Hi, a chain of large shops wants something that drives the aisles, photographs the shelves, greets customers, points the way and hands over a leaflet or a small item. I'd like us to build a person-shaped service robot for that: on wheels, with two arms and a face on a screen. Plan on 60 a year. It's a mid-priced product, so cost matters, but it also has to look finished up close. It works indoors on dry floors, with children touching it, so no cables hanging outside.

Aisles get tight, so with its arms down it should turn on the spot inside a 500 mm circle. Keep it under 1.55 m tall with the screen above 1.2 m, and under 50 kg so that two people can lift it. It drives at 0.9 m/s and should stop within 300 mm. It has to manage 1:12 ramps and bevelled door sills of 12.7 mm. There must be a stop button that survives a 200 N slap. Pressing it, or losing power, must hold the robot still on the ramp.

Each hand carries 0.3 kg, and I'd want at least 450 mm from shoulder to fingertip. It should run a ten-hour day on one charge and recharge in under five hours on a floor dock, which we'll design to suit the robot. A technician should be able to change the battery without taking the body apart. How it's made and who makes it is up to you.

---

## What a shop floor asks of it

I design for 40 kg. The load cases are:

- **Ramp:** 40 × 9.81 / 12 = 33 N along a 1:12 slope. Starting off at 0.6 m/s² adds 24 N, so 57 N in all.
- **Stopping:** 0.9² / (2 × 2) + 0.9 × 0.05 = 0.25 m, at 2 m/s² with 50 ms of delay. That takes 80 N at the tyres.
- **Arm held level with 0.3 kg:** I estimate 0.65 kg of upper arm at 0.10 m, 0.5 kg of forearm at 0.30 m, 0.2 kg of hand at 0.45 m and the load at 0.48 m. That makes 4.4 N·m at the shoulder and 1.9 N·m at the elbow.
- **Day:** ten hours at 80 W is 800 Wh.

## Choices that set the layout

| Question | Taken | Alternative, and why it loses |
|---|---|---|
| Keeping the drive wheels down | One sprung rocker carries both wheels between four unsprung swivel casters | Rigid wheels: with the front casters on a 12.7 mm sill the middle rises 7 mm and the wheels hang. Separate springs give way under a side push: only the casters resist it at first, 64 mm out and carrying 392 − 174 = 218 N, so 218 × 64 / 1095 = 13 N at shoulder height starts the body leaning |
| Carrying the arms | An aluminium spine with loose shells | Load-bearing shells: the slap puts 200 × 0.43 = 86 N·m across a waist seam that must open for service |
| Battery place | Under the shelf, centre 129 mm up | In the chest, about 770 mm up, 7.4 kg raises the centre of mass by 119 mm and cuts the tipping angle, taking the base as rigid, from 19° to 15° |
| Shoulder drive | 56 mm strain-wave unit, 8 N·m rated | The 46 mm elbow servo gives 4 N·m, below the 4.4 needed |

The tallest piece is the head, at 1,395 mm. The widest is the skirt's hem, at 438 mm, and the hanging arms stay inside its circle.

## Staying on the floor, and on its feet

The rocker pivots 95 mm in front of the axles. Each spring gives 0.88 N/mm × 45 mm = 40 N at a lever of 140 mm, so the pair adds 117 N at the tyres. The hub motors' own weight adds 57 N. At a friction of 0.5, these 174 N would give 87 N of grip. Braking lifts the trailing rocker, as its pivot lies 46 mm above the floor, and leaves 0.5 × 174 / (1 + 0.5 × 46 / 95) = 70 N. The wheels can drop 12.6 mm and rise 14.6 mm.

As both wheels share one stiff arm, they also steady the body sideways. The tipping edge runs from a wheel to a trailing caster, 129 mm from the middle. As the springs limit what the wheels carry, a side push at shoulder height starts to tip it sooner, at about (174 × 160 + 218 × 64) / 1095 = 38 N.

A spring brake of 3 N·m in each wheel holds 2 × 3 / 0.07 = 86 N against the ramp's 33 N.

## What each axis needs and has

| Axis | Needed, N·m | Rated / peak, N·m |
|---|---|---|
| Each wheel, 140 mm hub motor | 2.0 up the ramp, 2.8 braking | 4 / 12 |
| Shoulder pitch and roll | 4.4 | 8 / 18 |
| Elbow | 1.9 | 4 / 8 |
| Forearm roll, load 50 mm off axis | 0.15 | 1 / 2 |
| Head tilt, 0.9 kg at 0.1 m | 0.9 | 4 / 8 |
| Grip | 0.5 for 6.7 N | 0.5 / 0.9 |

Neck pan uses the tilt's size of servo, and a 6808 bearing carries the head for it.

At the shoulder, two 6805 bearings 23 mm apart carry the overhang. With the arm out sideways the moment is about 5.8 N·m, or 250 N on the inner bearing. That leaves the pitch actuator little to do but turn the shaft.

The shoulder fork takes the roll torque through one leg. Its back is 22 × 4.5 mm, and 18 N·m twists it to about 140 MPa in shear. In shear 7075-T6 yields near 290 MPa and 6061-T6 near 160, so only the first has room. Stress and fatigue at the back's screw holes still have to be worked out.

At the elbow an aluminium hub spreads the torque into the nylon fork on a 39 mm circle: 8 / (4 × 0.0195) = 103 N per screw.

A lug on that fork ends the elbow's fold at 75°, 5° past its working range. Without it the joint could fold on to 119°, where the two necks meet in front. At the stop 2 × 34 × sin 22° = 25 mm stay open, which is room for a finger. This costs some reach near the body. The servo's peak of 8 N·m presses the lug with about 250 N.

In the hand, the thumb turns the fingers through gear sectors, so one servo closes both: 0.5 / (0.044 + 0.031) = 6.7 N at the pads. Holding 0.3 kg between two faces needs a friction of 0.22, which rubber pads give.

## Making sixty a year

| Pieces | Material | Process, and what it asks |
|---|---|---|
| Chassis, rocker, tray, strap, door, shell and camera brackets | mild steel S235 | Laser, bent where needed; holes clear of the bends |
| Head fork | structural steel S355 | Laser and bend, 3 mm with a 6 mm inside radius |
| Shelf, scanner and head brackets | aluminium 5052-H32 | Laser, bent where needed |
| Spine | aluminium 6063-T6 | Sawn slotted profile, 40 × 80 |
| Joint housings, shoulder knuckles, tilt stand | aluminium 6061-T6 | Turned or milled; bearing seats cut in the metal |
| Shoulder fork | aluminium 7075-T6 | Milled from solid |
| Pitch shaft | steel C45 | Turned |
| Body shells, base covers, rim | ABS | Vacuum formed, 2.4 to 2.5 mm; shapes must leave the tool |
| Head shells, joint covers, elbow knuckles and forks, hands, ribs, bezels | PA12 | Sintered; hooks, bosses and gear teeth need no tool |
| Grip pads | rubber | Laser cut |

Injection moulds for shells this large would be spread over too few robots. The front and rear halves of the skirt share one forming tool, and so do those of the chest.

Complete actuators, hub motors, casters, bearings, battery, computers, cameras, scanner, display and switches are bought.

## Leads that pass through the joints

Each arm has two leads from a hub board on the spine: one to its pitch actuator, and one through the hollow pitch shaft to the roll actuator. From there power and CAN run from drive to drive, through the hollow idlers and the wrist. The arm's plug measures 7.8 mm across its corners and passes a 9 mm bushed bore. The gripper's measures 5.4 mm and passes 6 mm. Stops at shoulder pitch and forearm roll keep an arm that is turned by hand from winding up its leads. Two clips hold the harness behind the spine.

The stop button cuts the drive rail and also the wheel driver's two safe-torque-off inputs. The brakes therefore close even if the wheels are feeding the rail on a ramp. Two props behind the button's panel pass a slap into the shoulder bridge.

## Putting it together and getting back in

1. Rocker, springs, casters and posts go on the chassis, then the shelf with its electronics and battery tray.
2. Spine and deck are joined on the bench and set on spacers above the posts. Base covers and rim follow.
3. Brackets, shoulder modules, arms from the shoulder down, neck and head.
4. Chest and skirt, front halves first.
5. The battery slides in from behind and is strapped, and its door is shut.

A battery change needs two door screws, two plugs and two strap screws.

## Check against the brief

| Target | Verdict |
|---|---|
| 500 mm turning circle, arms down | Met: 438 mm; wider base and contact strip must share the 31 mm left all round |
| Under 1.55 m, screen above 1.2 m | Met: 1,395 mm; screen from 1,302 mm up |
| Under 50 kg | Designed for 40 kg; a tally of estimates comes to 44, which leaves under 6 kg for a wider base, ballast, contact strip, arm brakes or springs and a larger battery together. To be weighed |
| 0.9 m/s | Met: 160 rpm allows 1.17 m/s; slower down ramps and near people |
| Stop in 300 mm | To be tested on the level: 250 mm by calculation, or about 280 mm where friction is 0.5, and 300 mm at the tallied 44 kg. Missed down a ramp on such a floor: about 480 mm, or 570 mm at 44 kg, so the controller holds it to 0.6 m/s down ramps, from which it needs about 225 mm, or 265 mm at 44 kg. The changes below add weight, so the rocker springs must be stiffer |
| 1:12 ramp, held without power | Met by calculation at a friction of 0.5: climbing takes 57 N of 87 N of grip; holding takes 33 N, against 86 N of brake and at least 70 N of grip |
| 12.7 mm sill | To be tested |
| 200 N slap | To be tested; a steady push of that size would tip the robot, so how long a slap may last must be worked out for the wider base |
| 0.3 kg a hand | Met on torque; grip to be tested |
| 450 mm reach | Met: about 515 mm |
| Ten hours | Missed with busy arms or an ageing battery: 0.9 × 896 / 80 = 10.1 h on paper, with nothing spare for either. It needs a larger battery, sized from a measured day and for aged cells, and perhaps more dock current. Tray, posts and door have no room for it and must change too |
| Recharge under 5 h | 8 A × 4 h = 32 Ah on paper; to be tested with the dock |
| Shelf pictures | To be tested; both cameras look forward, so the robot must turn to a shelf for a square view |
| No outside cables | Met: all leads run inside the shells and through hollow joints |
| Battery change with the body on | Met: the pack, 190 × 78 mm, leaves by a door of 200 × 156 mm in the base |
| Finished up close | Not shown: body seams are drawn 0.4 mm wide, and trial shells must prove that forming and trimming keep to it |
| Mid-priced | Not costed, and makers not chosen; both need quotes for 60 a year before release |

I accept none of these weak spots:

- A small base can't resist a hard push. About 30 N forward already rocks it on its springs if the wheels are held. Wheels and casters must move out toward the 500 mm circle, with ballast between them, and a child's lean has to be tested; if it still falls, I must ask the buyer for a wider circle.
- There is no bumper; it relies on its sensors. A contact strip round the base must trip the safe-torque-off inputs, and near people the robot must creep, so that it stops within the strip's give; the force on a child's leg has to be tested.
- The arms have no brakes and sink slowly without power, perhaps onto a child. Shoulders and elbows need brakes that a hand can still push through, or springs that balance the arm.
- The crook of the elbow spares a finger, but can still squeeze a hand or a child's arm. So can an arm that drops against the body, with about 30 mm left at the fingertips. Shoulder and elbow drives need torque limits near people, and the force that remains needs testing.

## It can still topple onto a child

The model that follows doesn't yet have the wider base, stiffer rocker springs, contact strip, larger battery and arm brakes or balancing springs. All five hold up its release.

design.py (build123d, millimetres) builds the pieces and their assembly, and ends with product, the parts list, where each made piece names the folder of its shop programs. Part 1 of 5:

FILE: design.py
"""Retail store service robot: a round two-wheel base, a bell-shaped body, two arms of five axes and a display head.

It faces -y; its own left is +x. Covers of base and body keep the robot's axis and floor as their origin.
"""

import math
from functools import cache

from build123d import *


# ---------------------------------------------------------------- threads and standard parts
PITCH = {2: 0.4, 2.5: 0.45, 3: 0.5, 4: 0.7, 5: 0.8, 6: 1, 8: 1.25}
TAP_DRILL = {2: 1.6, 2.5: 2.05, 3: 2.5, 4: 3.3, 5: 4.2, 6: 5, 8: 6.8}
CLEAR = {2: 2.4, 2.5: 2.9, 3: 3.4, 4: 4.5, 5: 5.5, 6: 6.6, 8: 9}  # ISO 273 medium
CAP_HEAD = {2: 3.8, 2.5: 4.5, 3: 5.5, 4: 7, 5: 8.5, 6: 10, 8: 13}  # ISO 4762
SUNK_HEAD = 2.24  # ISO 10642 head over thread diameter
INSERT = {3: (4, 4), 4: (5, 6)}  # heat-set inserts: hole, length
TAPPING_PILOT = {2.2: 1.7, 2.9: 2.3}
CLINCH_HOLE, STANDOFF_HOLE, STANDOFF_H = 5.4, 4.2, 10  # self-clinching M4 nut and M3 standoff
NUTS = {"ISO7040 M5": (8, 4.7, 6.2), "ISO7040 M8": (13, 6.8, 9.2), "ISO4035 M6": (10, 3, 3)}  # across flats, hexagon's and whole height
BEARINGS = {6802: (15, 24, 5), 6804: (20, 32, 7), 6805: (25, 37, 7), 6808: (40, 52, 7)}  # bore, outside, width
BOND = 0.15  # glue line
PRESS, SLIP = 0.02, 0.02  # a bearing's seat in aluminium is so much under its outer ring (N7); the journal so much under its bore, and slides in (g6)
DOWEL, DOWEL_IN = 3, 3  # locating pins: diameter, and how deep they sit in each piece
DOWEL_PLAY, DOWEL_VENT = 0.5, 2  # end room where a pin slides in; the hole behind a pin's seat
DOWEL_SLOT, DIAMOND_LAND, DIAMOND_W = 4, 1, 2  # length of the slot for a fork's second dowel; a diamond pin's lands and its width between them
LEAD_PLUG, GRIP_PLUG = (6, 5), (4.5, 3)  # keyed four-pole plugs of arms and head: 7.8 across corners, the gripper's 5.4
LEAD_IN, EDGE_BREAK, THREAD_MOUTH = 0.5, 0.5, 0.3
CABLE_BEND = 3.4  # radius over diameter

# ---------------------------------------------------------------- axes
WHEEL_D, WHEEL_W, TRACK, STATOR = 140, 45, 320, (96, 24)
AXLE_Z = WHEEL_D / 2
SHOULDER_X, SHOULDER_Z = 175, 1095
UPPER_ARM, FOREARM = 195, 202
ELBOW_Z = SHOULDER_Z - UPPER_ARM
WRIST_Z = ELBOW_Z - FOREARM
TILT_Z = 1256  # centre of the neck's ball end
PITCH_RANGE, ROLL_RANGE, ELBOW_RANGE, WRIST_RANGE, GRIP_RANGE = (-40, 150), (0, 90), (0, 70), (-90, 90), (0, 45)
PAN_RANGE, TILT_RANGE = (-60, 60), (-15, 20)
STOP_PAST = 5  # shoulder pitch, elbow and forearm roll meet their stops so many degrees past the range

# ---------------------------------------------------------------- base covers
SHELL, SEAM, FORM_PAST = 2.5, 0.2, 10  # formed shells: wall, half a seam, run-out on the tool
BASE_R, BASE_TOP = 213, 280
RIM_Z, RIM_TOP, RIM_R, RIM_WALL, RIM_DRAFT, RIM_ROUND = 28.6, 85, 214, 2.4, 2, 6
RIM_NOTCH_W, RIM_NOTCH_Z = 114, 76
RIM_OPENING_R, RIM_TAB_R, RIM_TAB_W, RIM_SCREW_R = 196, 176, 30, 187
LAP_Z, LAP_R = 68, 210.6  # the covers' skirt inside the rim
LUG_R, LUG_W, LUG_H, LUG_PAD, LUG_ANGLES = 180, 14, 10, 36, [half + a for half in (0, 180) for a in (-78, -30, 30, 78)]
LUG_PEG_AT, LUG_PEG, LUG_PEG_HOLE = (12, 275), 3, 3.2  # behind the skirt's hem
DOOR, DOOR_Z, DOOR_SCREW_AT, DOOR_SEAT = (200, 156, 8), 165, (50, 194), 194  # battery door in the rear cover
BAY_Z, BAY_TOP, BAY_END, BAY_BACK = 193.5, 244, (200, -72), -112  # scanner recess, at its back wall
BAY_DRAFT = 3
BROW_SHIFT, BROW_RISE, BROW_SLOPE = 12, 30, 20  # chamfer over the recess
WELL_AT, WELL_D, WELL_FLOOR = (126, -122), 22, 3
BEACON_AT, BEACON_D = (74, 206), 10
PLUG_AT, PLUG_D, PLUG_LIP = (163, 229), 7, 1
PORT_AT, PORT = (-117, 224), (18, 5)  # slot in the recess's back wall, on the robot's right only
DOCK_Y, DOCK_TOP = -198, 139  # flat round the charging contacts
DOCK_W, DOCK_Z, DOCK_SCREW_AT = 54, (78, 135), (53, 108)
CONTACT, CONTACT_Z, CONTACT_SUNK, CONTACT_CHAMFER = (33, 14, 10), (92, 120), 3, 2
CONTACT_STUD, CONTACT_SCREW_X, CONTACT_THREADS = (10, 7), 11, {4: 9, 3: 5.5}  # the stud reaches through the panel
TERMINAL_T, TERMINAL_L, TERMINAL_D = 0.8, 17, 4  # ring terminal behind each contact
SPEAKER_ANGLE, SPEAKER_Z, SPEAKER_R, SPEAKER_D, SPEAKER_EAR = 45, 137, 202, 56, 33
GRILLE_RINGS, GRILLE_HOLE = ((0, 1), (9, 6), (17, 12), (25, 18)), 3  # radius, holes

# ---------------------------------------------------------------- chassis
STEEL, THIN = 4, 2
CHASSIS_R, CHASSIS_T, CHASSIS_Z = 205, 5, RIM_Z + RIM_WALL
CHASSIS_TOP = CHASSIS_Z + CHASSIS_T
WHEEL_SLOT = (53, 144)
AXLE_D, AXLE_FLAT, AXLE_END = 16, 7, 100
BLOCK_X, BLOCK, BLOCK_SCREW_Y, BLOCK_GAP = 115, (30, 56, 22), 18, 1
CASTER_AT, CASTER_H, CASTER_WHEEL, CASTER_TRAIL, CASTER_PLATE, CASTER_HOLES, CASTER_WELL = (64, 147), 72, (50, 20), 15, 60, 46, 86
CASTER_SPACERS, CASTER_BRIDGE = [(-112, 122), (0, 122), (112, 122), (0, 176)], [(122, 112, 8), (122, 136, 12), (92, 186, 12)]  # the rear one; half its outline
PIVOT_X, PIVOT_Y, PIVOT_Z, PIVOT_D, PIVOT_BUSH, PIVOT_EAR = 95, -95, 46, 8, 10, (24, 7)
PIVOT_BLOCK, PIVOT_SCREW_Y, PIVOT_GAP = (10, 36, 20), 12, 1.2  # the gap holds a bush's flange and 0.2 of play
ROCK = (-7.5, 9)  # the drive wheels drop 12.6 and rise 14.6
ROCKER_T, ROCKER_TOP, ROCKER_Y = 5, AXLE_Z - AXLE_FLAT, (-34, 30, 61)
SPRING_AT, SPRING_SLOT, SPRING_TOP = (BLOCK_X, 45), (11, 17), 141
SLOT_SHIFT = 1.5  # the rocker's slots swing forward as it rises
SPRING_WIRE, SPRING_D, SPRING_COILS, SPRING_FREE, SPRING_FITTED = 1.6, 20, 12, 118, 73
BATTERY, BATTERY_Y, BATTERY_Z, BATTERY_PLAY = (190, 260, 78), 34, 90, 1
BATTERY_FRONT, BATTERY_BACK = BATTERY_Y - BATTERY[1] / 2, BATTERY_Y + BATTERY[1] / 2
TRAY_W, TRAY_H, TRAY_STOP, HANGER_W, HANGER_X, HANGER_Y = 232, 16, 34, 22, 109, (-84, 126)
STRAP_W, STRAP_LEG, STRAP_SCREW = 156, 22, (68, 178)
PAD, PAD_FITTED = (120, 20, 6), 4  # foam in front of the battery, squeezed by a third
POSTS, POST_D, POST_THREAD, SPACER_D, SPACER_BORE = [(s * 112, y) for y in (-62, 100) for s in (-1, 1)], 20, 18, 16, 8
SHELF_Z, SHELF_T, DECK_Z, DECK_T, DECK_R = 172, 4, 262, 6, 190
SHELF_TOP, DECK_TOP = SHELF_Z + SHELF_T, DECK_Z + DECK_T
SHELF_W, SHELF_Y, SHELF_SLOT_AT, SHELF_SLOT = 270, (-100, 172), (118, 18), (20, 110)
STEP_R, STEP_ANGLES, STEP_EAR = 192, [half + a for half in (0, 180) for a in (-56, 0, 56)], 13  # beyond the casters and in line with the drive wheels, either way
SCANNER_Y, SCANNER_Z, SCANNER_BASE, SCANNER_HEAD, SCANNER_HOLES = -150, 159, (60, 56, 34), (46, 45), 40
SCANNER_FOOT_AT, SCANNER_BRACKET_T = (18, -87), 3
SCANNER_ROOM, SHIELD_FOOT = 3, (12, 3)
COMPUTER_AT, COMPUTER, COMPUTER_HOLES = (52, -8), (96, 112, 42), (40, 124)
DRIVER_AT, DRIVER, DRIVER_HOLES = (-52, -8), (96, 112, 32), (40, 124)
BOARD_T, BOARD_CORNER = 1.6, 3
POWER_AT, POWER_BOARD, POWER_HOLES = (0, 118), (170, 96), [(x, y) for x in (-80, 0, 80) for y in (-43, 43)]
# plugs of the power board: place on the board, height
POWER_PLUGS = {"battery": (76, -18, 16), "switch": (42.5, -28, 16), "wheels": (-60, -18, 16), "arms": (-60, 0.5, 12), "charger": (76, 6, 12),
               "stop": (-4, 8, 7), "torque off": (-4, 25, 7), "status": (22, 5.5, 7), "fan": (18, 13.5, 7), "navigation": (19, 27.5, 10), "vision": (-61, 27.5, 10)}

# ---------------------------------------------------------------- body shells
WAIST_Z, CHEST_TOP = 635, 1203
# height, radius of the flanks, angle of the crease from the front, depth of the centre panel
SKIRT_ROWS = [(305, 210, 41, 193), (390, 186, 41, 168), (475, 161, 42, 143), (560, 135, 44, 119), (645, 112, 47, 96)]
CHEST_ROWS = [(620, 116, 47, 100), (770, 106, 47, 92), (920, 98, 47, 86), (1070, 92, 47, 82), (1220, 87, 51, 79)]
CROWN_ROWS = [(1145, 102, 50, 91), (1214, 40, 50, 39.8)]  # its edge stands 1.6 or more off the neck
HEM_R, HEM_Z, HEM_TOP, HEM_ROUND, HEM_SLOPE = 219, 272, 314, 10, 10
STUB_X, STUB_ARC = 123, [(55, 63), (92, 55), (135, 18)]  # tip; three points of its outline as x, radius
CHEST_WINDOW, CHEST_WINDOW_Z, CHEST_FLOOR = (128, 54, 26), 1066, 64  # width, height, corner; depth of the bezel's floor
SKIRT_WINDOW, SKIRT_WINDOW_Z, SKIRT_FLOOR = (146, 62, 28), 428, 132
BEZEL_SCREWS = [(x, CHEST_WINDOW_Z + z) for x in (-18, 18) for z in (-33, 33)]
BEZEL_WALL, BEZEL_FLANGE, BEZEL_SPOT, PANE, APERTURE = 2, 6, 6.5, (104, 38, 2), (92, 27)
SLOT_W, SLOT_TOP, SLOT_ROUND, SLOT_BACK = 46, 377, 8, 158
LINER_RELIEF = (-186, 318)  # y, z of the crease over the hem, which forming leaves thicker
FLOOR_SENSOR_AT, FLOOR_SENSOR_DIP, FLOOR_SENSOR_FIELD = (0, -148, 367), 30, 45  # it looks ahead and down through the slot
RIB_Z = {"skirt": 500, "waist": 652, "chest": 985}
RIB_H, RIB_WEB, PILLAR_X, PILLAR_D, PILLAR_WELL, PILLAR_TIP = 24, 12, 56, 14, 9, 8
STOP_HOLE, STOP_FLOOR, SWITCH_X, SWITCH_HOLE, FAN_X, FAN, FAN_HOLES = 22.3, 4, 32, 20.2, -26, (40, 10), 32  # rear panels
STOP_PROP_X, STOP_PROP_D, RESET_X, RESET_HOLE = 46, 8, 49, 12.2

# ---------------------------------------------------------------- spine
SPINE, SLOT_X, SPINE_SLOT, SLOT_DEPTH, SPINE_LIP, SPINE_THREAD = (80, 40), 20, 8.2, 12.5, 4, 22  # 40 series profile, slot 8
FOOT, FOOT_HOLES = (150, 10), 120
SPINE_Z = DECK_TOP + FOOT[1]
HARNESS_AT, HARNESS_SLOT = (0, 50), (76, 30)
CLIP_Z, CLIP_FOOT, CLIP_COMB, HARNESS_Y = (450, 730), (60, 28, 3), (7, 8), 62  # harness clips; a comb's offset from the screws, and its thickness
HARNESS = {"network": (-22, 5), "vision": (-11, 4), "stop": (0, 5), "arms": (18, 6)}  # x and diameter of each lead on the spine
GUSSET_T, GUSSET_H, GUSSET_SCREWS = 3, 140, (45, 120)
BAR = (136, 26)
CAMERA, CAMERA_HOLES, CAMERA_DROP, CAMERA_GAP = (90, 25, 25), 45, 52, 2  # the gap behind the pane takes up the shell's scatter
VISION_Z, VISION, VISION_HOLES = 770, (104, 104, 38), 120
HUB_Z, HUB_BOARD, HUB_HOLES, HUB_PLATE, HUB_SCREW_Z = 890, (96, 60), (86, 50), (100, 104), 43
HUB_INLETS, HUB_OUTLET_Y, HUB_OUTLET_PITCH, HUB_PLUG_H = {"supply": (-18, -16), "bus": (22, -16)}, 14, 15, 10
BRIDGE, BRIDGE_WALL, BRIDGE_BORE, BRIDGE_PCD = (150, 69, 100), 6, 60, 70
BRIDGE_Z, BRIDGE_TOP = SHOULDER_Z - BRIDGE[2] / 2, SHOULDER_Z + BRIDGE[2] / 2

# ---------------------------------------------------------------- actuators
BIG = dict(d=56, length=46, bore=10, output=40, output_pcd=34, output_screw=3, case_pcd=49, case_screw=3, dowel=DOWEL, outlet=LEAD_PLUG, pilot=(16, 2))
MID = dict(d=46, length=31, bore=12, output=30, output_pcd=22, output_screw=3, case_pcd=39, case_screw=3, dowel=DOWEL, outlet=LEAD_PLUG)
SMALL = dict(d=32, length=40, bore=6, output=19, output_pcd=13, output_screw=2.5, case_pcd=26, case_screw=2, dowel=2, outlet=GRIP_PLUG)
BIG_SOLID, MID_SOLID = BIG | dict(bore=0), MID | dict(bore=0, pilot=(12, 2))  # those that work in a fork have no hollow shaft
OUTPUT_PROUD, MOUNT_WALL, FORK_PLAY = 2, 6, 0.5
IDLER_PCD, IDLER_FLANGE, IDLER_LENGTH, IDLER_BORE = 22, (29, 2), 9, 11
BUSH_WALL = 1  # nylon sleeves that line the cables' bores

# ---------------------------------------------------------------- shoulder
PITCH_FACE = 74  # x of the pitch actuator's output
MODULE_FLANGE, PITCH_NOSE, PITCH_BEARINGS = 80, 43, (91, 114)
PITCH_STOP_D, PITCH_STOP_X, PITCH_STOP_IN, PITCH_STOP_VENT = 5, 85, 6.5, 4  # stop pins: diameter, place, depth in the shaft and the hole behind
PITCH_STOP_MIDDLE = 225  # where the shaft's pin stands at half travel, from the top
PITCH_END = PITCH_BEARINGS[1] + BEARINGS[6805][2]
COLLAR_D, COLLAR_L = 52, 10
LUG_D, LUG_FLAT, LUG_END, LUG_SCREW = 38, 33, 51, 42  # the knuckle's neck, from the roll axis
KNUCKLE_R, KNUCKLE_CREST, CREST_FEET, KNUCKLE_REACH = 31, 38, (35, 270), 20
FORK_T, FORK_W, FORK_DROP, FORK_EYE, FORK_SCREWS = 3, 22, 37, 27.5, (9, 32)
FORK_BACK, FORK_ROOT, FORK_BLEND = 4.5, 2, 10.5  # the milled shoulder fork: its back, and the radii inside and under its eyes
ROLL_GAP = BIG["length"] + MOUNT_WALL + FORK_PLAY
SHOULDER_D, SHOULDER_DEPTH, SHOULDER_ROUND, COVER_WALL, COVER_SCREW_X = 84, 72, 11, 2.5, 24
SHOULDER_CAP, ELBOW_CAP = (62, 57, 4), (58, 52, 3)  # outside, seat, height
CAP_REACH, CAP_BARB, CAP_CATCH, CAP_SLOPE, CAP_TAB, CAP_NOTCH = 4.2, 0.45, 2.4, 35, (8, 1, 0.5), (6, 1)
RING_D, RING_DROP, RING_H, RING_WEB, RING_BORE = 53, 38, 17, 9, 37
COVER_RELIEF, COVER_LOBE = 32, 6  # width of the covers' relief over the ring; the lobes that keep the roll dowels in
RING_CABLE, COVER_CABLE = (14, 8.5), -30  # place and size of its cable way; angle of the cover's

# ---------------------------------------------------------------- arm
TUBE_D, TUBE_BORE, SPIGOT_L, TUBE_SCREW_ANGLES = 50, 46, 18, (40, 140)
ELBOW_D, ELBOW_W, ELBOW_NECK, ELBOW_UP, ELBOW_DOWN = 68, 54.5, 49, 55, 52
ELBOW_GAP, ELBOW_WEB = MID["length"] + MOUNT_WALL + FORK_PLAY, 4
ELBOW_HUB, ELBOW_FLANGE, ELBOW_HUB_PCD = 29, (48, 2.5), 39
ELBOW_REACH, ELBOW_CABLE = 24, 7  # a finger's way to the servo's socket; width of the cable's way
ELBOW_FACET = 30.5  # angle between the arm and the facets of the elbow's necks; at the stop they stand 25 mm apart
ELBOW_STOP, ELBOW_STOP_PLAY = (29.5, 4, 20), 0.5  # the fork's stop lug: inner radius, thickness, angle
TUBE_L = UPPER_ARM - RING_DROP - RING_H - ELBOW_UP
FOREARM_L, FOREARM_STRAIGHT, WRIST_D, WRIST_BORE = FOREARM - ELBOW_DOWN, 45, 42, 36
WRIST_FACE, WRIST_WEB, WRIST_SCREW_Z = 14, 5, 13.5  # above the wrist
WRIST_STOP_H, WRIST_STOP_ROOT = 1.5, 1.2  # height of the housing's stop lip; radius at the root of the flange's tab

# ---------------------------------------------------------------- hand: origin at the wrist, +x to the back of the hand
PALM_X, PALM_W, PALM_TOP, PALM_WALL = (-19, 12), 70, -2, 2.5
THUMB_AT, GEAR_MODULE, GEAR_TEETH, GEAR_PRESSURE, GEAR_ANGLE = (-5, -42), 1.5, 14, 25, 31
GEAR_REACH = GEAR_MODULE * GEAR_TEETH
FINGER_AT = (THUMB_AT[0] + GEAR_REACH * math.sin(math.radians(GEAR_ANGLE)), THUMB_AT[1] - GEAR_REACH * math.cos(math.radians(GEAR_ANGLE)))
FINGER_Y, FINGER_W, KNUCKLE_D, FINGER_PIN = (-25.5, -2.5, 11.5, 25.5), 12.5, 14, 3
FINGER_JOINTS, FINGER_SCALE = [(0, 0, 7), (1, -22, 7), (-5, -40, 6.5), (-16, -52, 6)], (0.96, 1, 0.95, 0.84)  # x, z, radius; index to little finger
THUMB_JOINTS, THUMB_W = [(-3.5, -6, 4.5), (-3, -24, 4.5), (7.5, -52, 4.5)], 9.5  # its tip lies between index and middle finger
THUMB_PAD, FINGER_PAD, PAD_SUNK = (22, 7, 2), (11, 8, 2), 1.4  # rubber
THUMB_Y, GEAR_W = -8, 12  # face of the servo's horn
THUMB_GRIP, THUMB_WELL = 7, 4.2  # the hub under its screws' heads, and the room for them
GRIP_SERVO, GRIP_AXIS, GRIP_HORN, GRIP_SCREWS = (20, 23, 33), 9, (15, 3, 10), [(6.5, -25), (6.5, -43)]
BACK_H, BACK_L, BACK_SCREW = 11, 59, (22, -24)
BACK_GAP = 0.4  # the shield seats on its posts, clear of the palm's rim

# ---------------------------------------------------------------- neck and head
NECK_D, NECK_WALL, NECK_Z, BALL_TOP, NECK_SCREW_Z = 86, 3, 1193, 23, 1198
PAN_FACE, PAN_BEARING, PAN_HUB_TOP = 1180, 1186, 1202
PAN_STOP_D, PAN_STOP_R, PAN_STOP_Z, PAN_STOP_ANGLE = 6, 34, 1174, 75  # the pins meet 5 degrees past the range
STAND_W, STAND_FOOT, STAND_SCREW, STAND_DOWEL_Y = 40, 33, (-27, 12), 5
HEAD_FORK_RISE, HEAD_FORK_EYE, HEAD_FORK_SCREWS, KEEPER_D = 35, 17, (12, 20), 32
HEAD_FORK_BEND = 6  # inside radius
HEAD_Z, HEAD_WALL, HEAD_ROUND = 1333, 2.5, 6
# y, width, height, corner radius
HEAD_ROWS = [(-68, 206, 120, 26), (-40, 210, 124, 29), (-12, 209, 123, 32), (14, 203, 118, 36), (38, 184, 104, 38), (58, 140, 76, 30)]
HEAD_COLLAR, HEAD_COLLAR_Z, HEAD_HOLE = 97, 1262, 89.5
FACE, FACE_Y, FACE_Z, FACE_T = (193, 102, 20), -70, 1335, 7
SCREEN, SCREEN_MOUTH, SCREEN_Z, LENS = (146, 56), (160, 68), 1330, (168, 74, 2)
DISPLAY, DISPLAY_HOLES = (162, 68, 16), (120, 36)
EAR_Z, EAR_X, EAR_D, EAR_DOME, EAR_H, EAR_HOLE, EAR_SEAT, EAR_PLAY = 1339, 106, 54, 40, 8, 38, 7, 0.2
HEAD_PLATE_Y, HEAD_PLATE_T, HEAD_PLATE_W, HEAD_PLATE_FOOT, HEAD_PLATE_TOP = -44, 3, 188, 120, 1384
HEAD_SCREWS, HEAD_SCREW_HOLE = [(x, z) for x in (-87, 87) for z in (1312, 1362)], 3.6  # ISO 273 coarse
BROW_SCREWS = [(-50, 1378), (50, 1378)]
DISPLAY_BOARD, MIC_BOARD, MIC_Z, MIC_PITCH, MIC_SCREW_X = (70, 36, 10), (84, 14, 4), 1375, 18, 37

# ================================================================ features
X, Y, Z = Vector(1, 0, 0), Vector(0, 1, 0), Vector(0, 0, 1)
STAND = (Align.CENTER, Align.CENTER, Align.MIN)
SIDES = (1, -1)


def sin(degrees):
    return math.sin(math.radians(degrees))


def cos(degrees):
    return math.cos(math.radians(degrees))


def tan(degrees):
    return math.tan(math.radians(degrees))


def facing(at, way, x=None):
    """The place at a point whose z looks along way."""
    return Location(Plane(origin=at, z_dir=way, x_dir=x))


def circle_of(pcd, count=4, start=45, z=0):
    return [Vector(pcd / 2 * cos(start + 360 * k / count), pcd / 2 * sin(start + 360 * k / count), z) for k in range(count)]


def corners(dx, dy, z=0, at=(0, 0)):
    return [Vector(at[0] + i * dx / 2, at[1] + j * dy / 2, z) for i in SIDES for j in SIDES]


def pairs(x, y, z=0):
    """A point and its mirror image across the robot's middle."""
    return [Vector(s * x, y, z) for s in SIDES]


def outward(angle):
    """The level direction at an angle from the robot's front."""
    return Vector(sin(angle), -cos(angle), 0)


def block(xs, ys, zs, mode=Mode.ADD):
    with Locations((min(xs), min(ys), min(zs))):
        Box(*(max(v) - min(v) for v in (xs, ys, zs)), align=Align.MIN, mode=mode)


def boss(places, d, length, way=Z, mode=Mode.ADD):
    with Locations(*[facing(p, way) for p in places]):
        Cylinder(d / 2, length, align=STAND, mode=mode)


def hole(places, d, depth, way=-Z):
    boss(places, d, depth, way, Mode.SUBTRACT)


def tapped(places, size, depth, way=-Z):
    """A blind thread, with its tap drill three pitches deeper."""
    hole(places, TAP_DRILL[size], depth + 3 * PITCH[size], way)
    hole(places, size, depth, way)


def countersunk(places, size, depth, way=-Z, proud=0):
    """A clearance hole for ISO 10642; the cone runs on by proud where the face is curved."""
    hole(places, CLEAR[size], depth, way)
    with Locations(*[facing(Vector(p) - way * proud, way) for p in places]):
        Cone(SUNK_HEAD * size / 2 + proud, size / 2, (SUNK_HEAD - 1) * size / 2 + proud, align=STAND, mode=Mode.SUBTRACT)


def outline(points, plane=Plane.XZ, rounded=False):
    """A polygon. A third number at a corner is its chamfer, or its radius if rounded."""
    with BuildSketch() as sketch:
        Polygon(*[p[:2] for p in points], align=None)
        for p in (p for p in points if len(p) > 2):
            (fillet if rounded else chamfer)(sketch.vertices().sort_by_distance((*p[:2], 0))[0], p[2])
    return Sketch([plane * Face(sketch.face().outer_wire())])


def panel(size, plane, at=(0, 0)):
    """A rectangle of width, height and corner radius."""
    with BuildSketch(plane) as sketch:
        with Locations(at):
            RectangleRounded(*size)
    return sketch.sketch


def across(y):
    """The upright plane at y, seen from the front."""
    return Plane.XZ.offset(-y)


def turned(points, rounded=False):
    """A piece revolved about z from its half section, as radius and height."""
    with BuildPart() as piece:
        revolve(outline(points, rounded=rounded), Axis.Z)
    return piece.part


def folded(points, t, plane, radius=None):
    """The section of a bent sheet from its middle line; the inside radius equals the thickness, unless it is given."""
    with BuildSketch(plane) as sketch:
        with BuildLine():
            FilletPolyline(*points, radius=(radius or t) + t / 2)
            offset(amount=t / 2, side=Side.BOTH, kind=Kind.INTERSECTION)
        make_face()
        for end, before in ((points[0], points[1]), (points[-1], points[-2])):
            way = (Vector(end) - Vector(before)).normalized()
            with Locations(Vector(end) + way * t):
                Rectangle(2 * t, 2 * t, mode=Mode.SUBTRACT)
    return sketch.sketch


def sector(radius, middle, angle, plane=Plane.XY):
    with BuildSketch(plane) as sketch:
        with BuildLine():
            arc = CenterArc((0, 0), radius, middle - angle / 2, angle)
            Polyline(arc @ 1, (0, 0), arc @ 0)
        make_face()
    return sketch.sketch


def bearing_seat(number):
    return BEARINGS[number][1] - PRESS, BEARINGS[number][2]


def dowel_places(unit, count, z=0, start=0):
    """On an output's bolt circle, between its screws. One clocks a piece that has a pilot; two also place one that has none."""
    return circle_of(unit["output_pcd"], count, start, z)


def pin_seats(places, depth, wall, way, d=DOWEL, vent=DOWEL_VENT):
    """Reamed seats with a shoulder that stops the pin; a vent goes on through the wall, and lets a punch drive it out."""
    hole(places, d, depth, way)
    hole(places, vent, wall, way)


def mirrored(part):
    with BuildPart() as piece:
        add(part)
        mirror(about=Plane.YZ, mode=Mode.REPLACE)
    return piece.part


# ================================================================ base covers
def rim_form(inset, top=RIM_TOP):
    """The rim's outside, or its inside at an inset; the wall is drawn at its mean thickness"""
    radius = lambda z: RIM_R - 0.9 * inset + (z - RIM_TOP) * tan(RIM_DRAFT)
    floor = RIM_Z + inset
    return turned([(0, floor), (radius(floor), floor, RIM_ROUND - inset), (radius(top), top), (0, top)], rounded=True)


def caster_places(z=0):
    """The front pair, then the rear pair."""
    return [p for s in (-1, 1) for p in pairs(CASTER_AT[0], s * CASTER_AT[1], z)]


def rim_opening():
    """The opening in the rim's floor, with room for the casters, between its four screw tabs."""
    with BuildSketch() as sketch:
        Circle(RIM_OPENING_R)
        with Locations(caster_places()):
            Circle(CASTER_WELL / 2)
        with PolarLocations(RIM_TAB_R, 4, 45):
            Rectangle(RIM_R, RIM_TAB_W, align=(Align.MIN, Align.CENTER), mode=Mode.SUBTRACT)
        fillet(sketch.vertices().filter_by(lambda v: abs(v.Y) > 1), 6)
    return sketch.sketch


def make_base_rim():
    with BuildPart() as piece:
        add(rim_form(0))
        add(rim_form(RIM_WALL, RIM_TOP + 1), mode=Mode.SUBTRACT)
        extrude(rim_opening(), RIM_NOTCH_Z, mode=Mode.SUBTRACT)
        hole(circle_of(2 * RIM_SCREW_R), CLEAR[4], RIM_NOTCH_Z, Z)
        block((-RIM_NOTCH_W / 2, RIM_NOTCH_W / 2), (-RIM_R - 1, DOCK_Y), (RIM_NOTCH_Z, RIM_TOP + 1), Mode.SUBTRACT)
    return piece.part


def drum(inset):
    """The front half of the base as a solid, with the lap that goes into the rim; it runs past both ends."""
    r, lap, low, top = BASE_R - inset, LAP_R - inset, LAP_Z - FORM_PAST, BASE_TOP + FORM_PAST
    step = RIM_TOP - 0.7 + inset * tan(22.5)
    with BuildPart() as form:
        revolve(outline([(0, low), (lap, low), (lap, step), (r, step + r - lap), (r, top), (0, top)]), -Axis.Z, 180)
    return form.part


BAY_R = (BAY_END[0] ** 2 + (BAY_END[1] - BAY_BACK) ** 2) / (2 * (BAY_END[1] - BAY_BACK))
BAY_AXIS = Vector(0, BAY_BACK + BAY_R, 0)


def bay_wall(x, z):
    """A point of the recess's back wall, and the wall's outward direction there."""
    way = Vector(x, -math.sqrt(BAY_R**2 - x * x), 0) / BAY_R
    return BAY_AXIS + Z * z + way * BAY_R, way


def scanner_bay(grow):
    """The recess that the scanner looks out of, with the chamfer over it."""
    r, low, high, rise = BAY_R - grow, BAY_Z - grow, BAY_TOP + grow, BASE_R * tan(BAY_DRAFT)
    brow = math.hypot(BAY_END[0], BAY_END[1] - BROW_SHIFT) - grow * (1 / cos(BROW_SLOPE) - tan(BROW_SLOPE))
    with BuildPart() as bay:
        block((-BASE_R, BASE_R), (-BASE_R - 1, BAY_END[1] - 10), (high, BAY_TOP + BROW_RISE))
        with Locations((0, BROW_SHIFT, high)):
            Cone(brow, brow + BROW_RISE * tan(BROW_SLOPE), BROW_RISE, align=STAND, mode=Mode.SUBTRACT)
        add(turned([(r, low, 1 + grow), (r + BASE_R, low - rise), (r + BASE_R, high + rise), (r, high, 1 + grow)], rounded=True).moved(Pos(BAY_AXIS)))
    return bay.part


def dock_bay(grow):
    """The flat round the charging contacts; a tongue of it reaches down into the rim's notch."""
    y, top, seam = DOCK_Y + grow, DOCK_TOP + 0.4 * grow, RIM_TOP + 0.5 - grow
    half, low = RIM_NOTCH_W / 2 + grow, RIM_NOTCH_Z + 0.3 - grow
    right = [(half, low, 1 + grow), (half, seam, 3 - grow), (BASE_R / 2, seam), (BASE_R / 2, BAY_Z)]
    with BuildPart() as bay:
        extrude(outline(right + [(-x, *rest) for x, *rest in right[::-1]], across(y), True), BASE_R + DOCK_Y + 5, dir=-Y)
        fillet(bay.faces().sort_by(Axis.Y)[-1].edges().filter_by_position(Axis.Z, low - 1, seam + 1), 0.5 + grow)
        split(bisect_by=Plane(origin=(0, y, top), z_dir=-Y - Z))
    return bay.part


def front_form(inset):
    with BuildPart() as form:
        add(drum(inset))
        add([scanner_bay(inset), dock_bay(inset)], mode=Mode.SUBTRACT)
    return form.part


@cache
def cover_blank(form):
    with BuildPart() as shell:
        add(form(0))
        block((-BASE_R - 1, BASE_R + 1), (-BASE_R - 1, -SEAM), (LAP_Z, BASE_TOP), Mode.INTERSECT)
        add(form(SHELL), mode=Mode.SUBTRACT)
    return shell.part


def speaker_place(side):
    """The speaker's front, looking outward."""
    way = outward(side * SPEAKER_ANGLE)
    return facing(way * SPEAKER_R + Z * SPEAKER_Z, way, Z)


def grille(side):
    return [(speaker_place(side) * Pos(p)).position for r, n in GRILLE_RINGS for p in circle_of(2 * r, n, 0)]


SCANNER_WAY_W, SCANNER_WAY_TOP = SCANNER_BASE[0] + 2 * SCANNER_ROOM, SCANNER_Z + SCANNER_BASE[2] + SCANNER_HEAD[1] + 2


def scanner_opening():
    """In the recess's floor; it runs on under the back wall."""
    front, rear = SCANNER_Y - SCANNER_BASE[1] / 2 - SCANNER_ROOM, BAY_BACK + 12
    return panel((SCANNER_WAY_W, rear - front, 6), Plane.XY.offset(BAY_Z), (0, (front + rear) / 2))


def scanner_way():
    """The gap in the back wall through which the scanner passes as the cover is drawn off forward."""
    return panel((SCANNER_WAY_W, 15, 5.5), Plane.XY.offset(BAY_Z), (0, BAY_BACK + 2.5))


def lug_pegs(angle):
    """Where a lug's two pegs go into its cover, from inside."""
    return [p.rotate(Axis.Z, angle) for p in pairs(LUG_PEG_AT[0], SHELL + 2 - BASE_R, LUG_PEG_AT[1])]


def peg_holes():
    for angle in LUG_ANGLES[:4]:
        hole(lug_pegs(angle), LUG_PEG_HOLE, SHELL + 3, outward(angle))


def port_opening():
    with BuildSketch(across(bay_wall(*PORT_AT)[0].Y)) as sketch:
        with Locations(PORT_AT):
            SlotOverall(*PORT)
    return sketch.sketch


def dock_opening():
    return panel((DOCK_W, DOCK_Z[1] - DOCK_Z[0], 2.5), across(DOCK_Y), (0, sum(DOCK_Z) / 2))


def make_front_cover():
    with BuildPart() as piece:
        add(cover_blank(front_form))
        for side in SIDES:
            hole(grille(side), GRILLE_HOLE, 15, outward(side * SPEAKER_ANGLE))
            for (x, z), d in ((BEACON_AT, BEACON_D), (PLUG_AT, PLUG_D)):
                at, way = bay_wall(side * x, z)
                hole([at + way], d - 2 * PLUG_LIP, SHELL + 2, -way)
        # screw wells, with a way for the driver above them
        hole(pairs(*WELL_AT, BAY_Z), WELL_D, 3 * SHELL)
        hole(pairs(*WELL_AT, BAY_TOP), PILLAR_WELL, 3 * SHELL, Z)
        extrude(scanner_opening(), -3 * SHELL, mode=Mode.SUBTRACT)
        extrude(scanner_way(), SCANNER_WAY_TOP - BAY_Z, mode=Mode.SUBTRACT)
        extrude(port_opening(), 3 * SHELL, both=True, mode=Mode.SUBTRACT)
        peg_holes()
        extrude(dock_opening(), -SHELL, mode=Mode.SUBTRACT)
        hole(pairs(DOCK_SCREW_AT[0], DOCK_Y, DOCK_SCREW_AT[1]), CLEAR[4], SHELL, Y)
    return piece.part


def make_scanner_shield():
    """It stays on the scanner's bracket, and shuts the gap behind the scanner."""
    half, seat, (width, t) = SCANNER_WAY_W / 2 - 0.5, SHELF_TOP + SCANNER_BRACKET_T, SHIELD_FOOT
    x, y = SCANNER_FOOT_AT
    with BuildPart() as piece:
        add(cover_blank(front_form))
        block((-half, half), (SCANNER_Y + SCANNER_BASE[1] / 2 + SCANNER_ROOM, 0), (seat, SCANNER_WAY_TOP - 0.5), Mode.INTERSECT)
        leg = [(BAY_BACK + 1, seat), (y + 7, seat), (y + 7, seat + t), (y - 7, seat + t), (BAY_BACK + 1, BAY_Z + 12)]
        for side in SIDES:
            extrude(outline(leg, Plane.YZ.offset(side * x)), width / 2, both=True)
        hole(pairs(x, y, seat), CLEAR[4], t, Z)
    return piece.part


def make_rear_cover():
    with BuildPart() as piece:
        add(cover_blank(drum))
        extrude(window(DOOR, DOOR_Z), BASE_R + 1, dir=-Y, mode=Mode.SUBTRACT)
        peg_holes()
    return piece.part


DOOR_GRIP = 4


def door_screws(y):
    return pairs(DOOR_SCREW_AT[0], y, DOOR_SCREW_AT[1])


def make_battery_door():
    """It lies flush in the rear cover, before battery, plugs and fuses; two ribs pass a kick on to the battery."""
    x, z = DOOR_SCREW_AT
    side_view = [(BASE_R, BATTERY_Z + 5), (BATTERY_BACK + 1, BATTERY_Z + 35), (BATTERY_BACK + 1, BATTERY_Z + 55), (DOOR_SEAT + 2, SHELF_Z - 4), (DOOR_SEAT + 2, z), (BASE_R, z + 45)]
    with BuildPart() as room:
        boss([(0, 0, 0)], 2 * BASE_R, BASE_TOP)
        extrude(window(DOOR, DOOR_Z, -0.8), BASE_R, dir=Y, mode=Mode.INTERSECT)
    with BuildPart() as piece:
        block((-BASE_R, BASE_R), (BATTERY_BACK, BASE_R + 1), (0, BASE_TOP))
        hole([(0, 0, 0)], 2 * (BASE_R - SHELL), BASE_TOP, Z)
        boss(door_screws(DOOR_SEAT), PILLAR_D, BASE_R - DOOR_SEAT, Y)
        for side in SIDES:
            extrude(outline(side_view, Plane.YZ.offset(side * x)), 1.5, both=True)
        add(room.part, mode=Mode.INTERSECT)
        hole(door_screws(DOOR_SEAT), CLEAR[4], DOOR_GRIP, Y)
        hole(door_screws(DOOR_SEAT + DOOR_GRIP), PILLAR_WELL, BASE_R - DOOR_SEAT, Y)
    return piece.part


LINING_R = BASE_R - SHELL - BOND


def make_cover_lug():
    """Two pegs place it in a cover; it is bonded there, and screwed to the deck. Origin on the robot's axis, at the deck's underside."""
    near, pad = LUG_R - LUG_W / 2, BASE_TOP - DECK_Z - 1
    with BuildPart() as piece:
        side_view = [(near, 0), (DECK_R + 3, 0), (DECK_R + 10, pad), (BASE_R, pad), (BASE_R, DECK_T), (LINING_R - 2, DECK_T), (DECK_R + 4, -LUG_H), (near, -LUG_H)]
        extrude(outline([(-r, z) for r, z in side_view], Plane.YZ), LUG_W / 2, both=True)
        block((-LUG_PAD / 2, LUG_PAD / 2), (3.5 - LINING_R, -BASE_R), (DECK_T, pad))
        Cylinder(LINING_R, 2 * BASE_TOP, mode=Mode.INTERSECT)
        boss([p - Z * DECK_Z for p in lug_pegs(0)], LUG_PEG, SHELL + 1.4, -Y)
        hole([(0, -LUG_R, 0)], INSERT[4][0], LUG_H)
    return piece.part


def make_speaker_seat():
    """It is bonded in behind a grille; origin on the robot's axis."""
    front = Vector(0, -SPEAKER_R, 0)
    with BuildPart() as piece:
        boss([front], SPEAKER_D + 8, BASE_R - SPEAKER_R, -Y)
        extrude(panel((10, 2 * SPEAKER_EAR + 10, 4), across(front.Y)), BASE_R - SPEAKER_R)
        Cylinder(LINING_R, BASE_TOP, mode=Mode.INTERSECT)
        hole([front], SPEAKER_D - 2, BASE_R - SPEAKER_R, -Y)
        hole([front + Z * s * SPEAKER_EAR for s in SIDES], TAPPING_PILOT[2.9], BASE_R - SPEAKER_R, -Y)
    return piece.part


WELL_RAY = Vector(WELL_AT) - BAY_AXIS


def make_screw_well():
    """A cup that is bonded under the recess's floor and screwed to the shelf; its top falls toward -y, as the floor does."""
    height = BAY_Z - (WELL_RAY.length - BAY_R) * tan(BAY_DRAFT) - SHELL - BOND - SHELF_TOP
    with BuildPart() as piece:
        r, bore = WELL_D / 2, CLEAR[4] / 2
        add(turned([(bore, 0), (r + 2, 0), (r + 2, height - 3), (r + 7, height - 3), (r + 7, height + 1), (r, height + 1), (r, WELL_FLOOR), (bore, WELL_FLOOR)]))
        split(bisect_by=Plane(origin=Z * height, z_dir=(0, sin(BAY_DRAFT), -cos(BAY_DRAFT))))
    return piece.part


DOCK_SEAT, DOCK_BACK = DOCK_Y + SHELL, DOCK_Y + CONTACT_SUNK + 4.2


def make_contact_panel():
    middle = sum(CONTACT_Z) / 2
    with BuildPart() as piece:
        extrude(panel((DOCK_W + 8, DOCK_Z[1] - DOCK_Z[0] + 2, 3), across(DOCK_SEAT), (0, sum(DOCK_Z) / 2)), DOCK_SEAT - DOCK_BACK)
        extrude(panel((2 * DOCK_SCREW_AT[0] + 14, 12, 5), across(DOCK_SEAT), (0, DOCK_SCREW_AT[1])), -INSERT[4][1])
        for low, high in ((DOCK_Z[0], middle), (middle, DOCK_Z[1])):  # a pad for each contact
            extrude(panel((DOCK_W - 1.2, high - low - 1.2, 2), across(DOCK_SEAT), (0, (low + high) / 2)), SHELL - 0.5)
        for z in CONTACT_Z:
            extrude(panel((CONTACT[0] + 0.5, CONTACT[1] + 0.5, 2), across(DOCK_Y), (0, z)), -CONTACT_SUNK, mode=Mode.SUBTRACT)
            hole([(0, DOCK_Y, z)], CONTACT_STUD[0] + 0.5, 10, Y)
            hole(pairs(CONTACT_SCREW_X, DOCK_Y, z), CLEAR[3], 10, Y)
        hole(pairs(DOCK_SCREW_AT[0], DOCK_SEAT, DOCK_SCREW_AT[1]), *INSERT[4], Y)
    return piece.part


def make_contact():
    """Two screws hold it to the panel; its terminal is clamped on the brass of its stud, with no plastic in that joint."""
    with BuildPart() as piece:
        extrude(panel((*CONTACT[:2], 3), Plane.XY), CONTACT[2])
        chamfer(piece.edges().group_by(Axis.Z)[-1], CONTACT_CHAMFER)
        boss([(0, 0, 0)], *CONTACT_STUD, -Z)
        tapped([(0, 0, -CONTACT_STUD[1])], 4, CONTACT_THREADS[4], Z)
        tapped(pairs(CONTACT_SCREW_X, 0), 3, CONTACT_THREADS[3], Z)
    return piece.part


# ================================================================ body shells
def body_section(z, radius, crease, front, inset):
    """Half a section of the body: two round flanks and the flatter panel between their creases."""
    x, y = radius * sin(crease), radius * cos(crease)
    bow = (x * x + (front - y) ** 2) / (2 * (front - y))
    centre, radius, bow = bow - front, radius - inset, bow - inset
    y = (bow**2 - radius**2 - centre**2) / (2 * centre)
    x = math.sqrt(radius**2 - y * y)
    with BuildSketch(Plane.XY.offset(z)) as sketch:
        with BuildLine():
            RadiusArc((-radius, 0), (-x, -y), -radius)
            RadiusArc((-x, -y), (x, -y), -bow)
            RadiusArc((x, -y), (radius, 0), -radius)
            Line((radius, 0), (-radius, 0))
        make_face()
    return sketch.sketch


def lofted(rows, inset):
    slope = (rows[0][1] - rows[-1][1]) / (rows[-1][0] - rows[0][0])
    with BuildPart() as form:
        loft([body_section(*row, inset * math.hypot(1, slope)) for row in rows])
    return form.part


@cache
def cone_form(inset):
    return lofted(SKIRT_ROWS, inset)


@cache
def skirt_form(inset):
    """The skirt's front half as a solid, inset from its outside; it runs past both ends."""
    r, top, low = HEM_R - inset, HEM_TOP - inset * tan(45 - HEM_SLOPE / 2), HEM_Z - FORM_PAST
    with BuildPart() as form:
        revolve(outline([(0, low), (r, low), (r, top, HEM_ROUND - inset), (0, top + r * tan(HEM_SLOPE))], rounded=True), -Axis.Z, 180)
        add(cone_form(inset))
    return form.part


@cache
def trunk_form(inset):
    return lofted(CHEST_ROWS, inset)


@cache
def chest_form(inset):
    """The chest's front half as a solid, with its crown and shoulder stubs; it runs past all ends."""
    with BuildSketch(Plane.XZ.shift_origin((0, 0, SHOULDER_Z))) as stub:
        with BuildLine():
            arc = ThreePointArc(*STUB_ARC, mode=Mode.PRIVATE)
            arc = ThreePointArc(*[arc @ t + (arc.arc_center - arc @ t).normalized() * inset for t in (0, 0.5, 1)])
            Polyline(arc @ 1, ((arc @ 1).X, 0), ((arc @ 0).X, 0), arc @ 0)
        make_face()
    with BuildPart() as form:
        block((-HEM_R, HEM_R), (-HEM_R, 1), (CHEST_ROWS[0][0] + 1, CROWN_ROWS[0][0]))
        add(lofted(CROWN_ROWS, inset))
        add(trunk_form(inset), mode=Mode.INTERSECT)
        right = revolve(stub.sketch, Axis((0, 0, SHOULDER_Z), X), 180)
        mirror(right, Plane.YZ)
    return form.part


def window(size, z, grow=0):
    return panel((size[0] + 2 * grow, size[1] + 2 * grow, size[2] + grow), across(0), (0, z))


def upright_slot(grow=0):
    half, top = SLOT_W / 2 + grow, SLOT_TOP + grow
    return outline([(-half, HEM_Z - FORM_PAST), (half, HEM_Z - FORM_PAST), (half, top, SLOT_ROUND + grow), (-half, top, SLOT_ROUND + grow)], rounded=True)


def surface_at(form, x, z):
    """Where a form's front lies."""
    return min((p for p, _ in form.find_intersection_points(Axis((x, 0, z), -Y))), key=lambda p: p.Y)


@cache
def skirt_blank():
    with BuildPart() as shell:
        add(skirt_form(0))
        block((-HEM_R - 1, HEM_R + 1), (-HEM_R - 1, -SEAM), (HEM_Z, WAIST_Z - SEAM), Mode.INTERSECT)
        add(skirt_form(SHELL), mode=Mode.SUBTRACT)
    return shell.part


@cache
def skirt_shell():
    with BuildPart() as shell:
        add(skirt_blank())
        extrude(window(SKIRT_WINDOW, SKIRT_WINDOW_Z), HEM_R, dir=-Y, mode=Mode.SUBTRACT)
    return shell.part


def pillar_places(*ribs):
    return [(s * PILLAR_X, 0, RIB_Z[rib]) for rib in ribs for s in SIDES]


def make_skirt_front():
    with BuildPart() as piece:
        add(skirt_shell())
        extrude(upright_slot(), HEM_R + 1, dir=-Y, mode=Mode.SUBTRACT)
    return piece.part


def make_skirt_rear():
    with BuildPart() as piece:
        add(skirt_shell())
        hole(pillar_places("skirt"), PILLAR_WELL, HEM_R, -Y)
    return piece.part


@cache
def bezel_seats():
    """Spot faces of the screws round the chest window."""
    return [Vector(x, round(surface_at(trunk_form(0), x, z).Y + 0.7, 1), z) for x, z in BEZEL_SCREWS]


@cache
def chest_blank():
    with BuildPart() as shell:
        add(chest_form(0))
        block((-STUB_X, STUB_X), (-HEM_R, -SEAM), (WAIST_Z + SEAM, CHEST_TOP), Mode.INTERSECT)
        add(chest_form(SHELL), mode=Mode.SUBTRACT)
    return shell.part


@cache
def chest_shell():
    with BuildPart() as shell:
        add(chest_blank())
        extrude(window(CHEST_WINDOW, CHEST_WINDOW_Z), HEM_R, dir=-Y, mode=Mode.SUBTRACT)
        hole(bezel_seats(), BEZEL_SPOT, 3, -Y)
        hole(bezel_seats(), CLEAR[3], 5, Y)
    return shell.part


def make_chest_front():
    with BuildPart() as piece:
        add(chest_shell())
    return piece.part


def make_chest_rear():
    with BuildPart() as piece:
        add(chest_shell())
        hole(pillar_places("waist", "chest"), PILLAR_WELL, HEM_R, -Y)
    return piece.part


def tub(shape, floor, form, lumps=()):
    """A tub behind an opening of a shell, with a flange that is bonded to the shell's inside."""
    with BuildPart() as piece:
        extrude(shape(BEZEL_FLANGE), HEM_R + 5, dir=-Y)
        add(form(SHELL + 3), mode=Mode.SUBTRACT)
        extrude(shape(BEZEL_WALL).moved(Pos(0, BEZEL_WALL - floor, 0)), HEM_R, dir=-Y)
        for p in lumps:
            boss([p], 9, 10, Y)
        add(form(SHELL + BOND), mode=Mode.INTERSECT)
        extrude(shape(0).moved(Pos(0, -floor, 0)), HEM_R, dir=-Y, mode=Mode.SUBTRACT)
    return piece.part

@cache
def chest_tub():
    with BuildPart() as piece:
        add(tub(lambda grow: window(CHEST_WINDOW, CHEST_WINDOW_Z, grow), CHEST_FLOOR, trunk_form, bezel_seats()))
        half = CHEST_WINDOW[0] / 2 + BEZEL_WALL  # no flange toward the shoulder stubs
        block((-half, half), (-HEM_R, 0), (WAIST_Z, CHEST_TOP), Mode.INTERSECT)
        hole(bezel_seats(), INSERT[3][0], 10, Y)
    return piece.part


@cache
def skirt_tub():
    return tub(lambda grow: window(SKIRT_WINDOW, SKIRT_WINDOW_Z, grow), SKIRT_FLOOR, cone_form)


def make_chest_bezel():
    with BuildPart() as piece:
        add(chest_tub())
        extrude(panel((*APERTURE, 12), across(-CHEST_FLOOR), (0, CHEST_WINDOW_Z)), -BEZEL_WALL, mode=Mode.SUBTRACT)
    return piece.part


def make_skirt_bezel():
    with BuildPart() as piece:
        add(skirt_tub())
        extrude(panel((*APERTURE, 12), across(-SKIRT_FLOOR), (0, SKIRT_WINDOW_Z)), -BEZEL_WALL, mode=Mode.SUBTRACT)
    return piece.part


def make_pane():
    with BuildPart() as piece:
        extrude(panel((*PANE[:2], 16), Plane.XY), PANE[2])
    return piece.part


def make_stop_panel():
    """A thicker floor and two props pass a slap on the button into the shoulder bridge."""
    with BuildPart() as piece:
        add(chest_tub())
        extrude(panel((CHEST_WINDOW[0] - 2 * CHEST_WINDOW[2], CHEST_WINDOW[1] + BEZEL_WALL, 4), across(-CHEST_FLOOR), (0, CHEST_WINDOW_Z)), -STOP_FLOOR)
        boss(pairs(STOP_PROP_X, -CHEST_FLOOR, BRIDGE_Z + BRIDGE_WALL / 2), STOP_PROP_D, CHEST_FLOOR - BRIDGE[1] / 2, Y)
        hole([(0, -CHEST_FLOOR, CHEST_WINDOW_Z)], STOP_HOLE, STOP_FLOOR, Y)
        hole([(RESET_X, -CHEST_FLOOR, CHEST_WINDOW_Z)], RESET_HOLE, BEZEL_WALL, Y)
    return piece.part


def make_service_panel():
    fan = Location(Plane((FAN_X, -SKIRT_FLOOR, SKIRT_WINDOW_Z), X, -Y))
    with BuildPart() as piece:
        add(skirt_tub())
        hole([(SWITCH_X, -SKIRT_FLOOR, SKIRT_WINDOW_Z)], SWITCH_HOLE, BEZEL_WALL, Y)
        hole([(fan * Pos(p)).position for r, n in ((0, 1), (7, 6), (14, 12)) for p in circle_of(2 * r, n, 0)], 5, BEZEL_WALL, Y)
        hole([(fan * Pos(p)).position for p in corners(FAN_HOLES, FAN_HOLES)], CLEAR[3], BEZEL_WALL, Y)
    return piece.part


FLOOR_VIEW = Vector(0, -cos(FLOOR_SENSOR_DIP), -sin(FLOOR_SENSOR_DIP))
FLOOR_SENSOR = facing(FLOOR_SENSOR_AT, FLOOR_VIEW, X)


def make_slot_liner():
    floor, reach = BASE_TOP + 1, 20
    with BuildPart() as seat:  # of the floor sensor
        extrude(panel((2 * STEP_EAR + 10, 20, 3), Plane(FLOOR_SENSOR)), reach)
        split(bisect_by=across(1 - SLOT_BACK), keep=Keep.BOTTOM)
    with BuildPart() as piece:
        add(tub(upright_slot, SLOT_BACK, skirt_form))
        block((-SLOT_W / 2, SLOT_W / 2), (-SLOT_BACK, 2 - BASE_R), (floor, floor + BEZEL_WALL))
        split(bisect_by=Plane.XY.offset(floor))
        hole([(-SLOT_W, *LINER_RELIEF)], 3, 2 * SLOT_W, X)
        add(seat.part)
        flare = [(0, 0), (5.3, 0), (5.3, 9), (5.3 + (reach - 9) * tan(FLOOR_SENSOR_FIELD / 2), reach), (0, reach)]
        add(turned(flare).moved(FLOOR_SENSOR), mode=Mode.SUBTRACT)
        hole(pairs(STEP_EAR, *FLOOR_SENSOR_AT[1:]), TAPPING_PILOT[2.9], 9, FLOOR_VIEW)
    return piece.part


BAR_Y = SPINE[1] / 2 + THIN


def rib(name, form, low):
    """A half rib with two pillars that reach a bracket on the spine. For bonding, it is screwed by its pillars to a jig
    that stands for the spine, and the shell is laid over it against stops at its trimmed edges."""
    z, pillars = RIB_Z[name], [Vector(p) - Y * BAR_Y for p in pillar_places(name)]
    with BuildPart() as web:
        block((-HEM_R, HEM_R), (-HEM_R, -SEAM), (z - 1.5, z + 1.5))
        add(form(SHELL + RIB_WEB), mode=Mode.SUBTRACT)
        for side in SIDES:
            block((side * PILLAR_X, side * HEM_R), (-HEM_R, -BAR_Y - 1), (z - 1.5, z + 1.5))
    with BuildPart() as piece:
        block((-HEM_R, HEM_R), (-HEM_R, -SEAM), (low, z + RIB_H / 2))
        add(form(SHELL + 3), mode=Mode.SUBTRACT)
        add(web.part)
        boss(pillars, PILLAR_D, HEM_R, -Y)
        add(form(SHELL + BOND), mode=Mode.INTERSECT)
        hole(pillars, INSERT[4][0], PILLAR_TIP, -Y)
        hole([p - Y * PILLAR_TIP for p in pillars], PILLAR_WELL, HEM_R, -Y)
    return piece.part


def make_skirt_rib():
    return rib("skirt", cone_form, RIB_Z["skirt"] - RIB_H / 2)


def make_waist_rib():
    """Its tongue backs the waist seam."""
    with BuildPart() as skirt:
        block((-HEM_R, HEM_R), (-HEM_R, 0), (WAIST_Z - 2 * FORM_PAST, WAIST_Z))
        add(cone_form(SHELL + 2 * BOND), mode=Mode.SUBTRACT)
    with BuildPart() as piece:
        add(rib("waist", trunk_form, WAIST_Z - FORM_PAST))
        add(skirt.part, mode=Mode.SUBTRACT)
    return piece.part


def make_chest_rib():
    return rib("chest", trunk_form, RIB_Z["chest"] - RIB_H / 2)


# ================================================================ shoulder covers: origin on the roll axis, the body toward -x
def snap_cap(size):
    """A round cap on z = 0. Four tabs hang from its crown and snap into a groove: 30 to 45 N pull it off, by a notch toward +x."""
    d, seat, height = size
    r, crown, (width, t, root) = seat / 2 - 0.15, height - 1.3, CAP_TAB
    with BuildPart() as tabs:
        add(turned([(r - t, crown - root), (r - t - root, crown), (r + root, crown), (r, crown - root), (r, -CAP_CATCH),
                    (r + CAP_BARB, -CAP_CATCH - CAP_BARB / tan(CAP_SLOPE)), (r, -CAP_REACH), (r - t, -CAP_REACH)]))
        with BuildSketch():
            for side in SIDES:
                Rectangle(d, width, rotation=45 * side)
        extrude(amount=CAP_REACH, both=True, mode=Mode.INTERSECT)
    with BuildPart() as piece:
        add(turned([(0, height), (d / 2, height, height - 0.5), (d / 2, 0), (r + 0.6, 0), (r + 0.6, crown), (0, crown)], rounded=True))
        add(tabs.part)
        block((r - 1, d), (-CAP_NOTCH[0] / 2, CAP_NOTCH[0] / 2), (0, CAP_NOTCH[1]), Mode.SUBTRACT)
    return piece.part


def cap_seat(size, depth, at, way):
    """The recess under a cap, with the groove for its barb."""
    r, edge, groove = size[1] / 2, -CAP_CATCH - 0.15, CAP_BARB + 0.1
    seat = turned([(0, 1), (r, 1), (r, edge), (r + groove, edge - groove / tan(CAP_SLOPE)), (r + groove, -depth), (0, -depth)])
    add(seat.moved(facing(at, way)), mode=Mode.SUBTRACT)


def make_shoulder_cap():
    return snap_cap(SHOULDER_CAP)


def make_elbow_cap():
    return snap_cap(ELBOW_CAP)


FORK_Y = ROLL_GAP / 2 + FORK_T
COVER_WEB = FORK_Y + 2


def shoulder_form(inset):
    r, y = SHOULDER_D / 2 - inset, SHOULDER_DEPTH / 2 - inset
    with BuildPart() as form:
        revolve(outline([(0, -y), (r, -y, SHOULDER_ROUND - inset), (r, y, SHOULDER_ROUND - inset), (0, y)], Plane.XY, True), Axis.Y)
        boss([(0, 0, 0.3 - RING_DROP - inset)], RING_D - 1 - 2 * inset, RING_DROP)
    return form.part


def shoulder_cover(side):
    """The half of the shoulder housing on the side of y; the knuckle's neck swings in its slot."""
    slot, way = LUG_D / 2 + 1.5, Y * side
    with BuildPart() as piece:
        add(shoulder_form(0))
        add(shoulder_form(COVER_WALL), mode=Mode.SUBTRACT)
        boss([way * FORK_Y], SHOULDER_CAP[1] + 4, SHOULDER_DEPTH / 2 - FORK_Y - 1, way)
        split(bisect_by=Plane(origin=way * 0.15, z_dir=way))
        cap_seat(SHOULDER_CAP, SHOULDER_DEPTH / 2 - COVER_WEB, way * SHOULDER_DEPTH / 2, way)
        hole([(0, 0, 0)], BIG["output"] + 1, SHOULDER_DEPTH, way)
        with BuildSketch(Plane.XY.offset(0.3 - RING_DROP)) as mouth:
            Circle(RING_D / 2 + 0.3)
        extrude(amount=-RING_H, mode=Mode.SUBTRACT)
        with BuildSketch(*mouth.workplanes):  # the wall ends square over the ring
            add(mouth.sketch_local)
            Rectangle(COVER_RELIEF, SHOULDER_DEPTH, mode=Mode.INTERSECT)
        extrude(amount=COVER_WALL, mode=Mode.SUBTRACT)
        if side > 0:  # the cable's way from the hollow idler to the ring
            with Locations(Rot(0, -COVER_CABLE, 0)):
                block((0, SHOULDER_CAP[1] / 2 + 3), (FORK_Y, SHOULDER_DEPTH / 2 - COVER_WALL), (-2.5, 2.5), Mode.SUBTRACT)
        else:  # two lobes shut the roll dowels in
            with BuildSketch(across(-COVER_WEB)):
                with Locations(pairs(BIG["output"] / 2, 0)):
                    SlotCenterToCenter(BIG["output"] - BIG["output_pcd"], COVER_LOBE)
            extrude(amount=COVER_WEB - FORK_Y, dir=Y)
        hole([X * s * COVER_SCREW_X for s in SIDES], CLEAR[3], SHOULDER_DEPTH, way)
        extrude(sector(SHOULDER_D, 180 - ROLL_RANGE[1] / 2, ROLL_RANGE[1], Plane.XZ), slot, both=True, mode=Mode.SUBTRACT)
        for end in (-X, Z):
            hole([(0, 0, 0)], 2 * slot, SHOULDER_D, end)
    return piece.part


def make_shoulder_drive_cover():
    return shoulder_cover(-1)
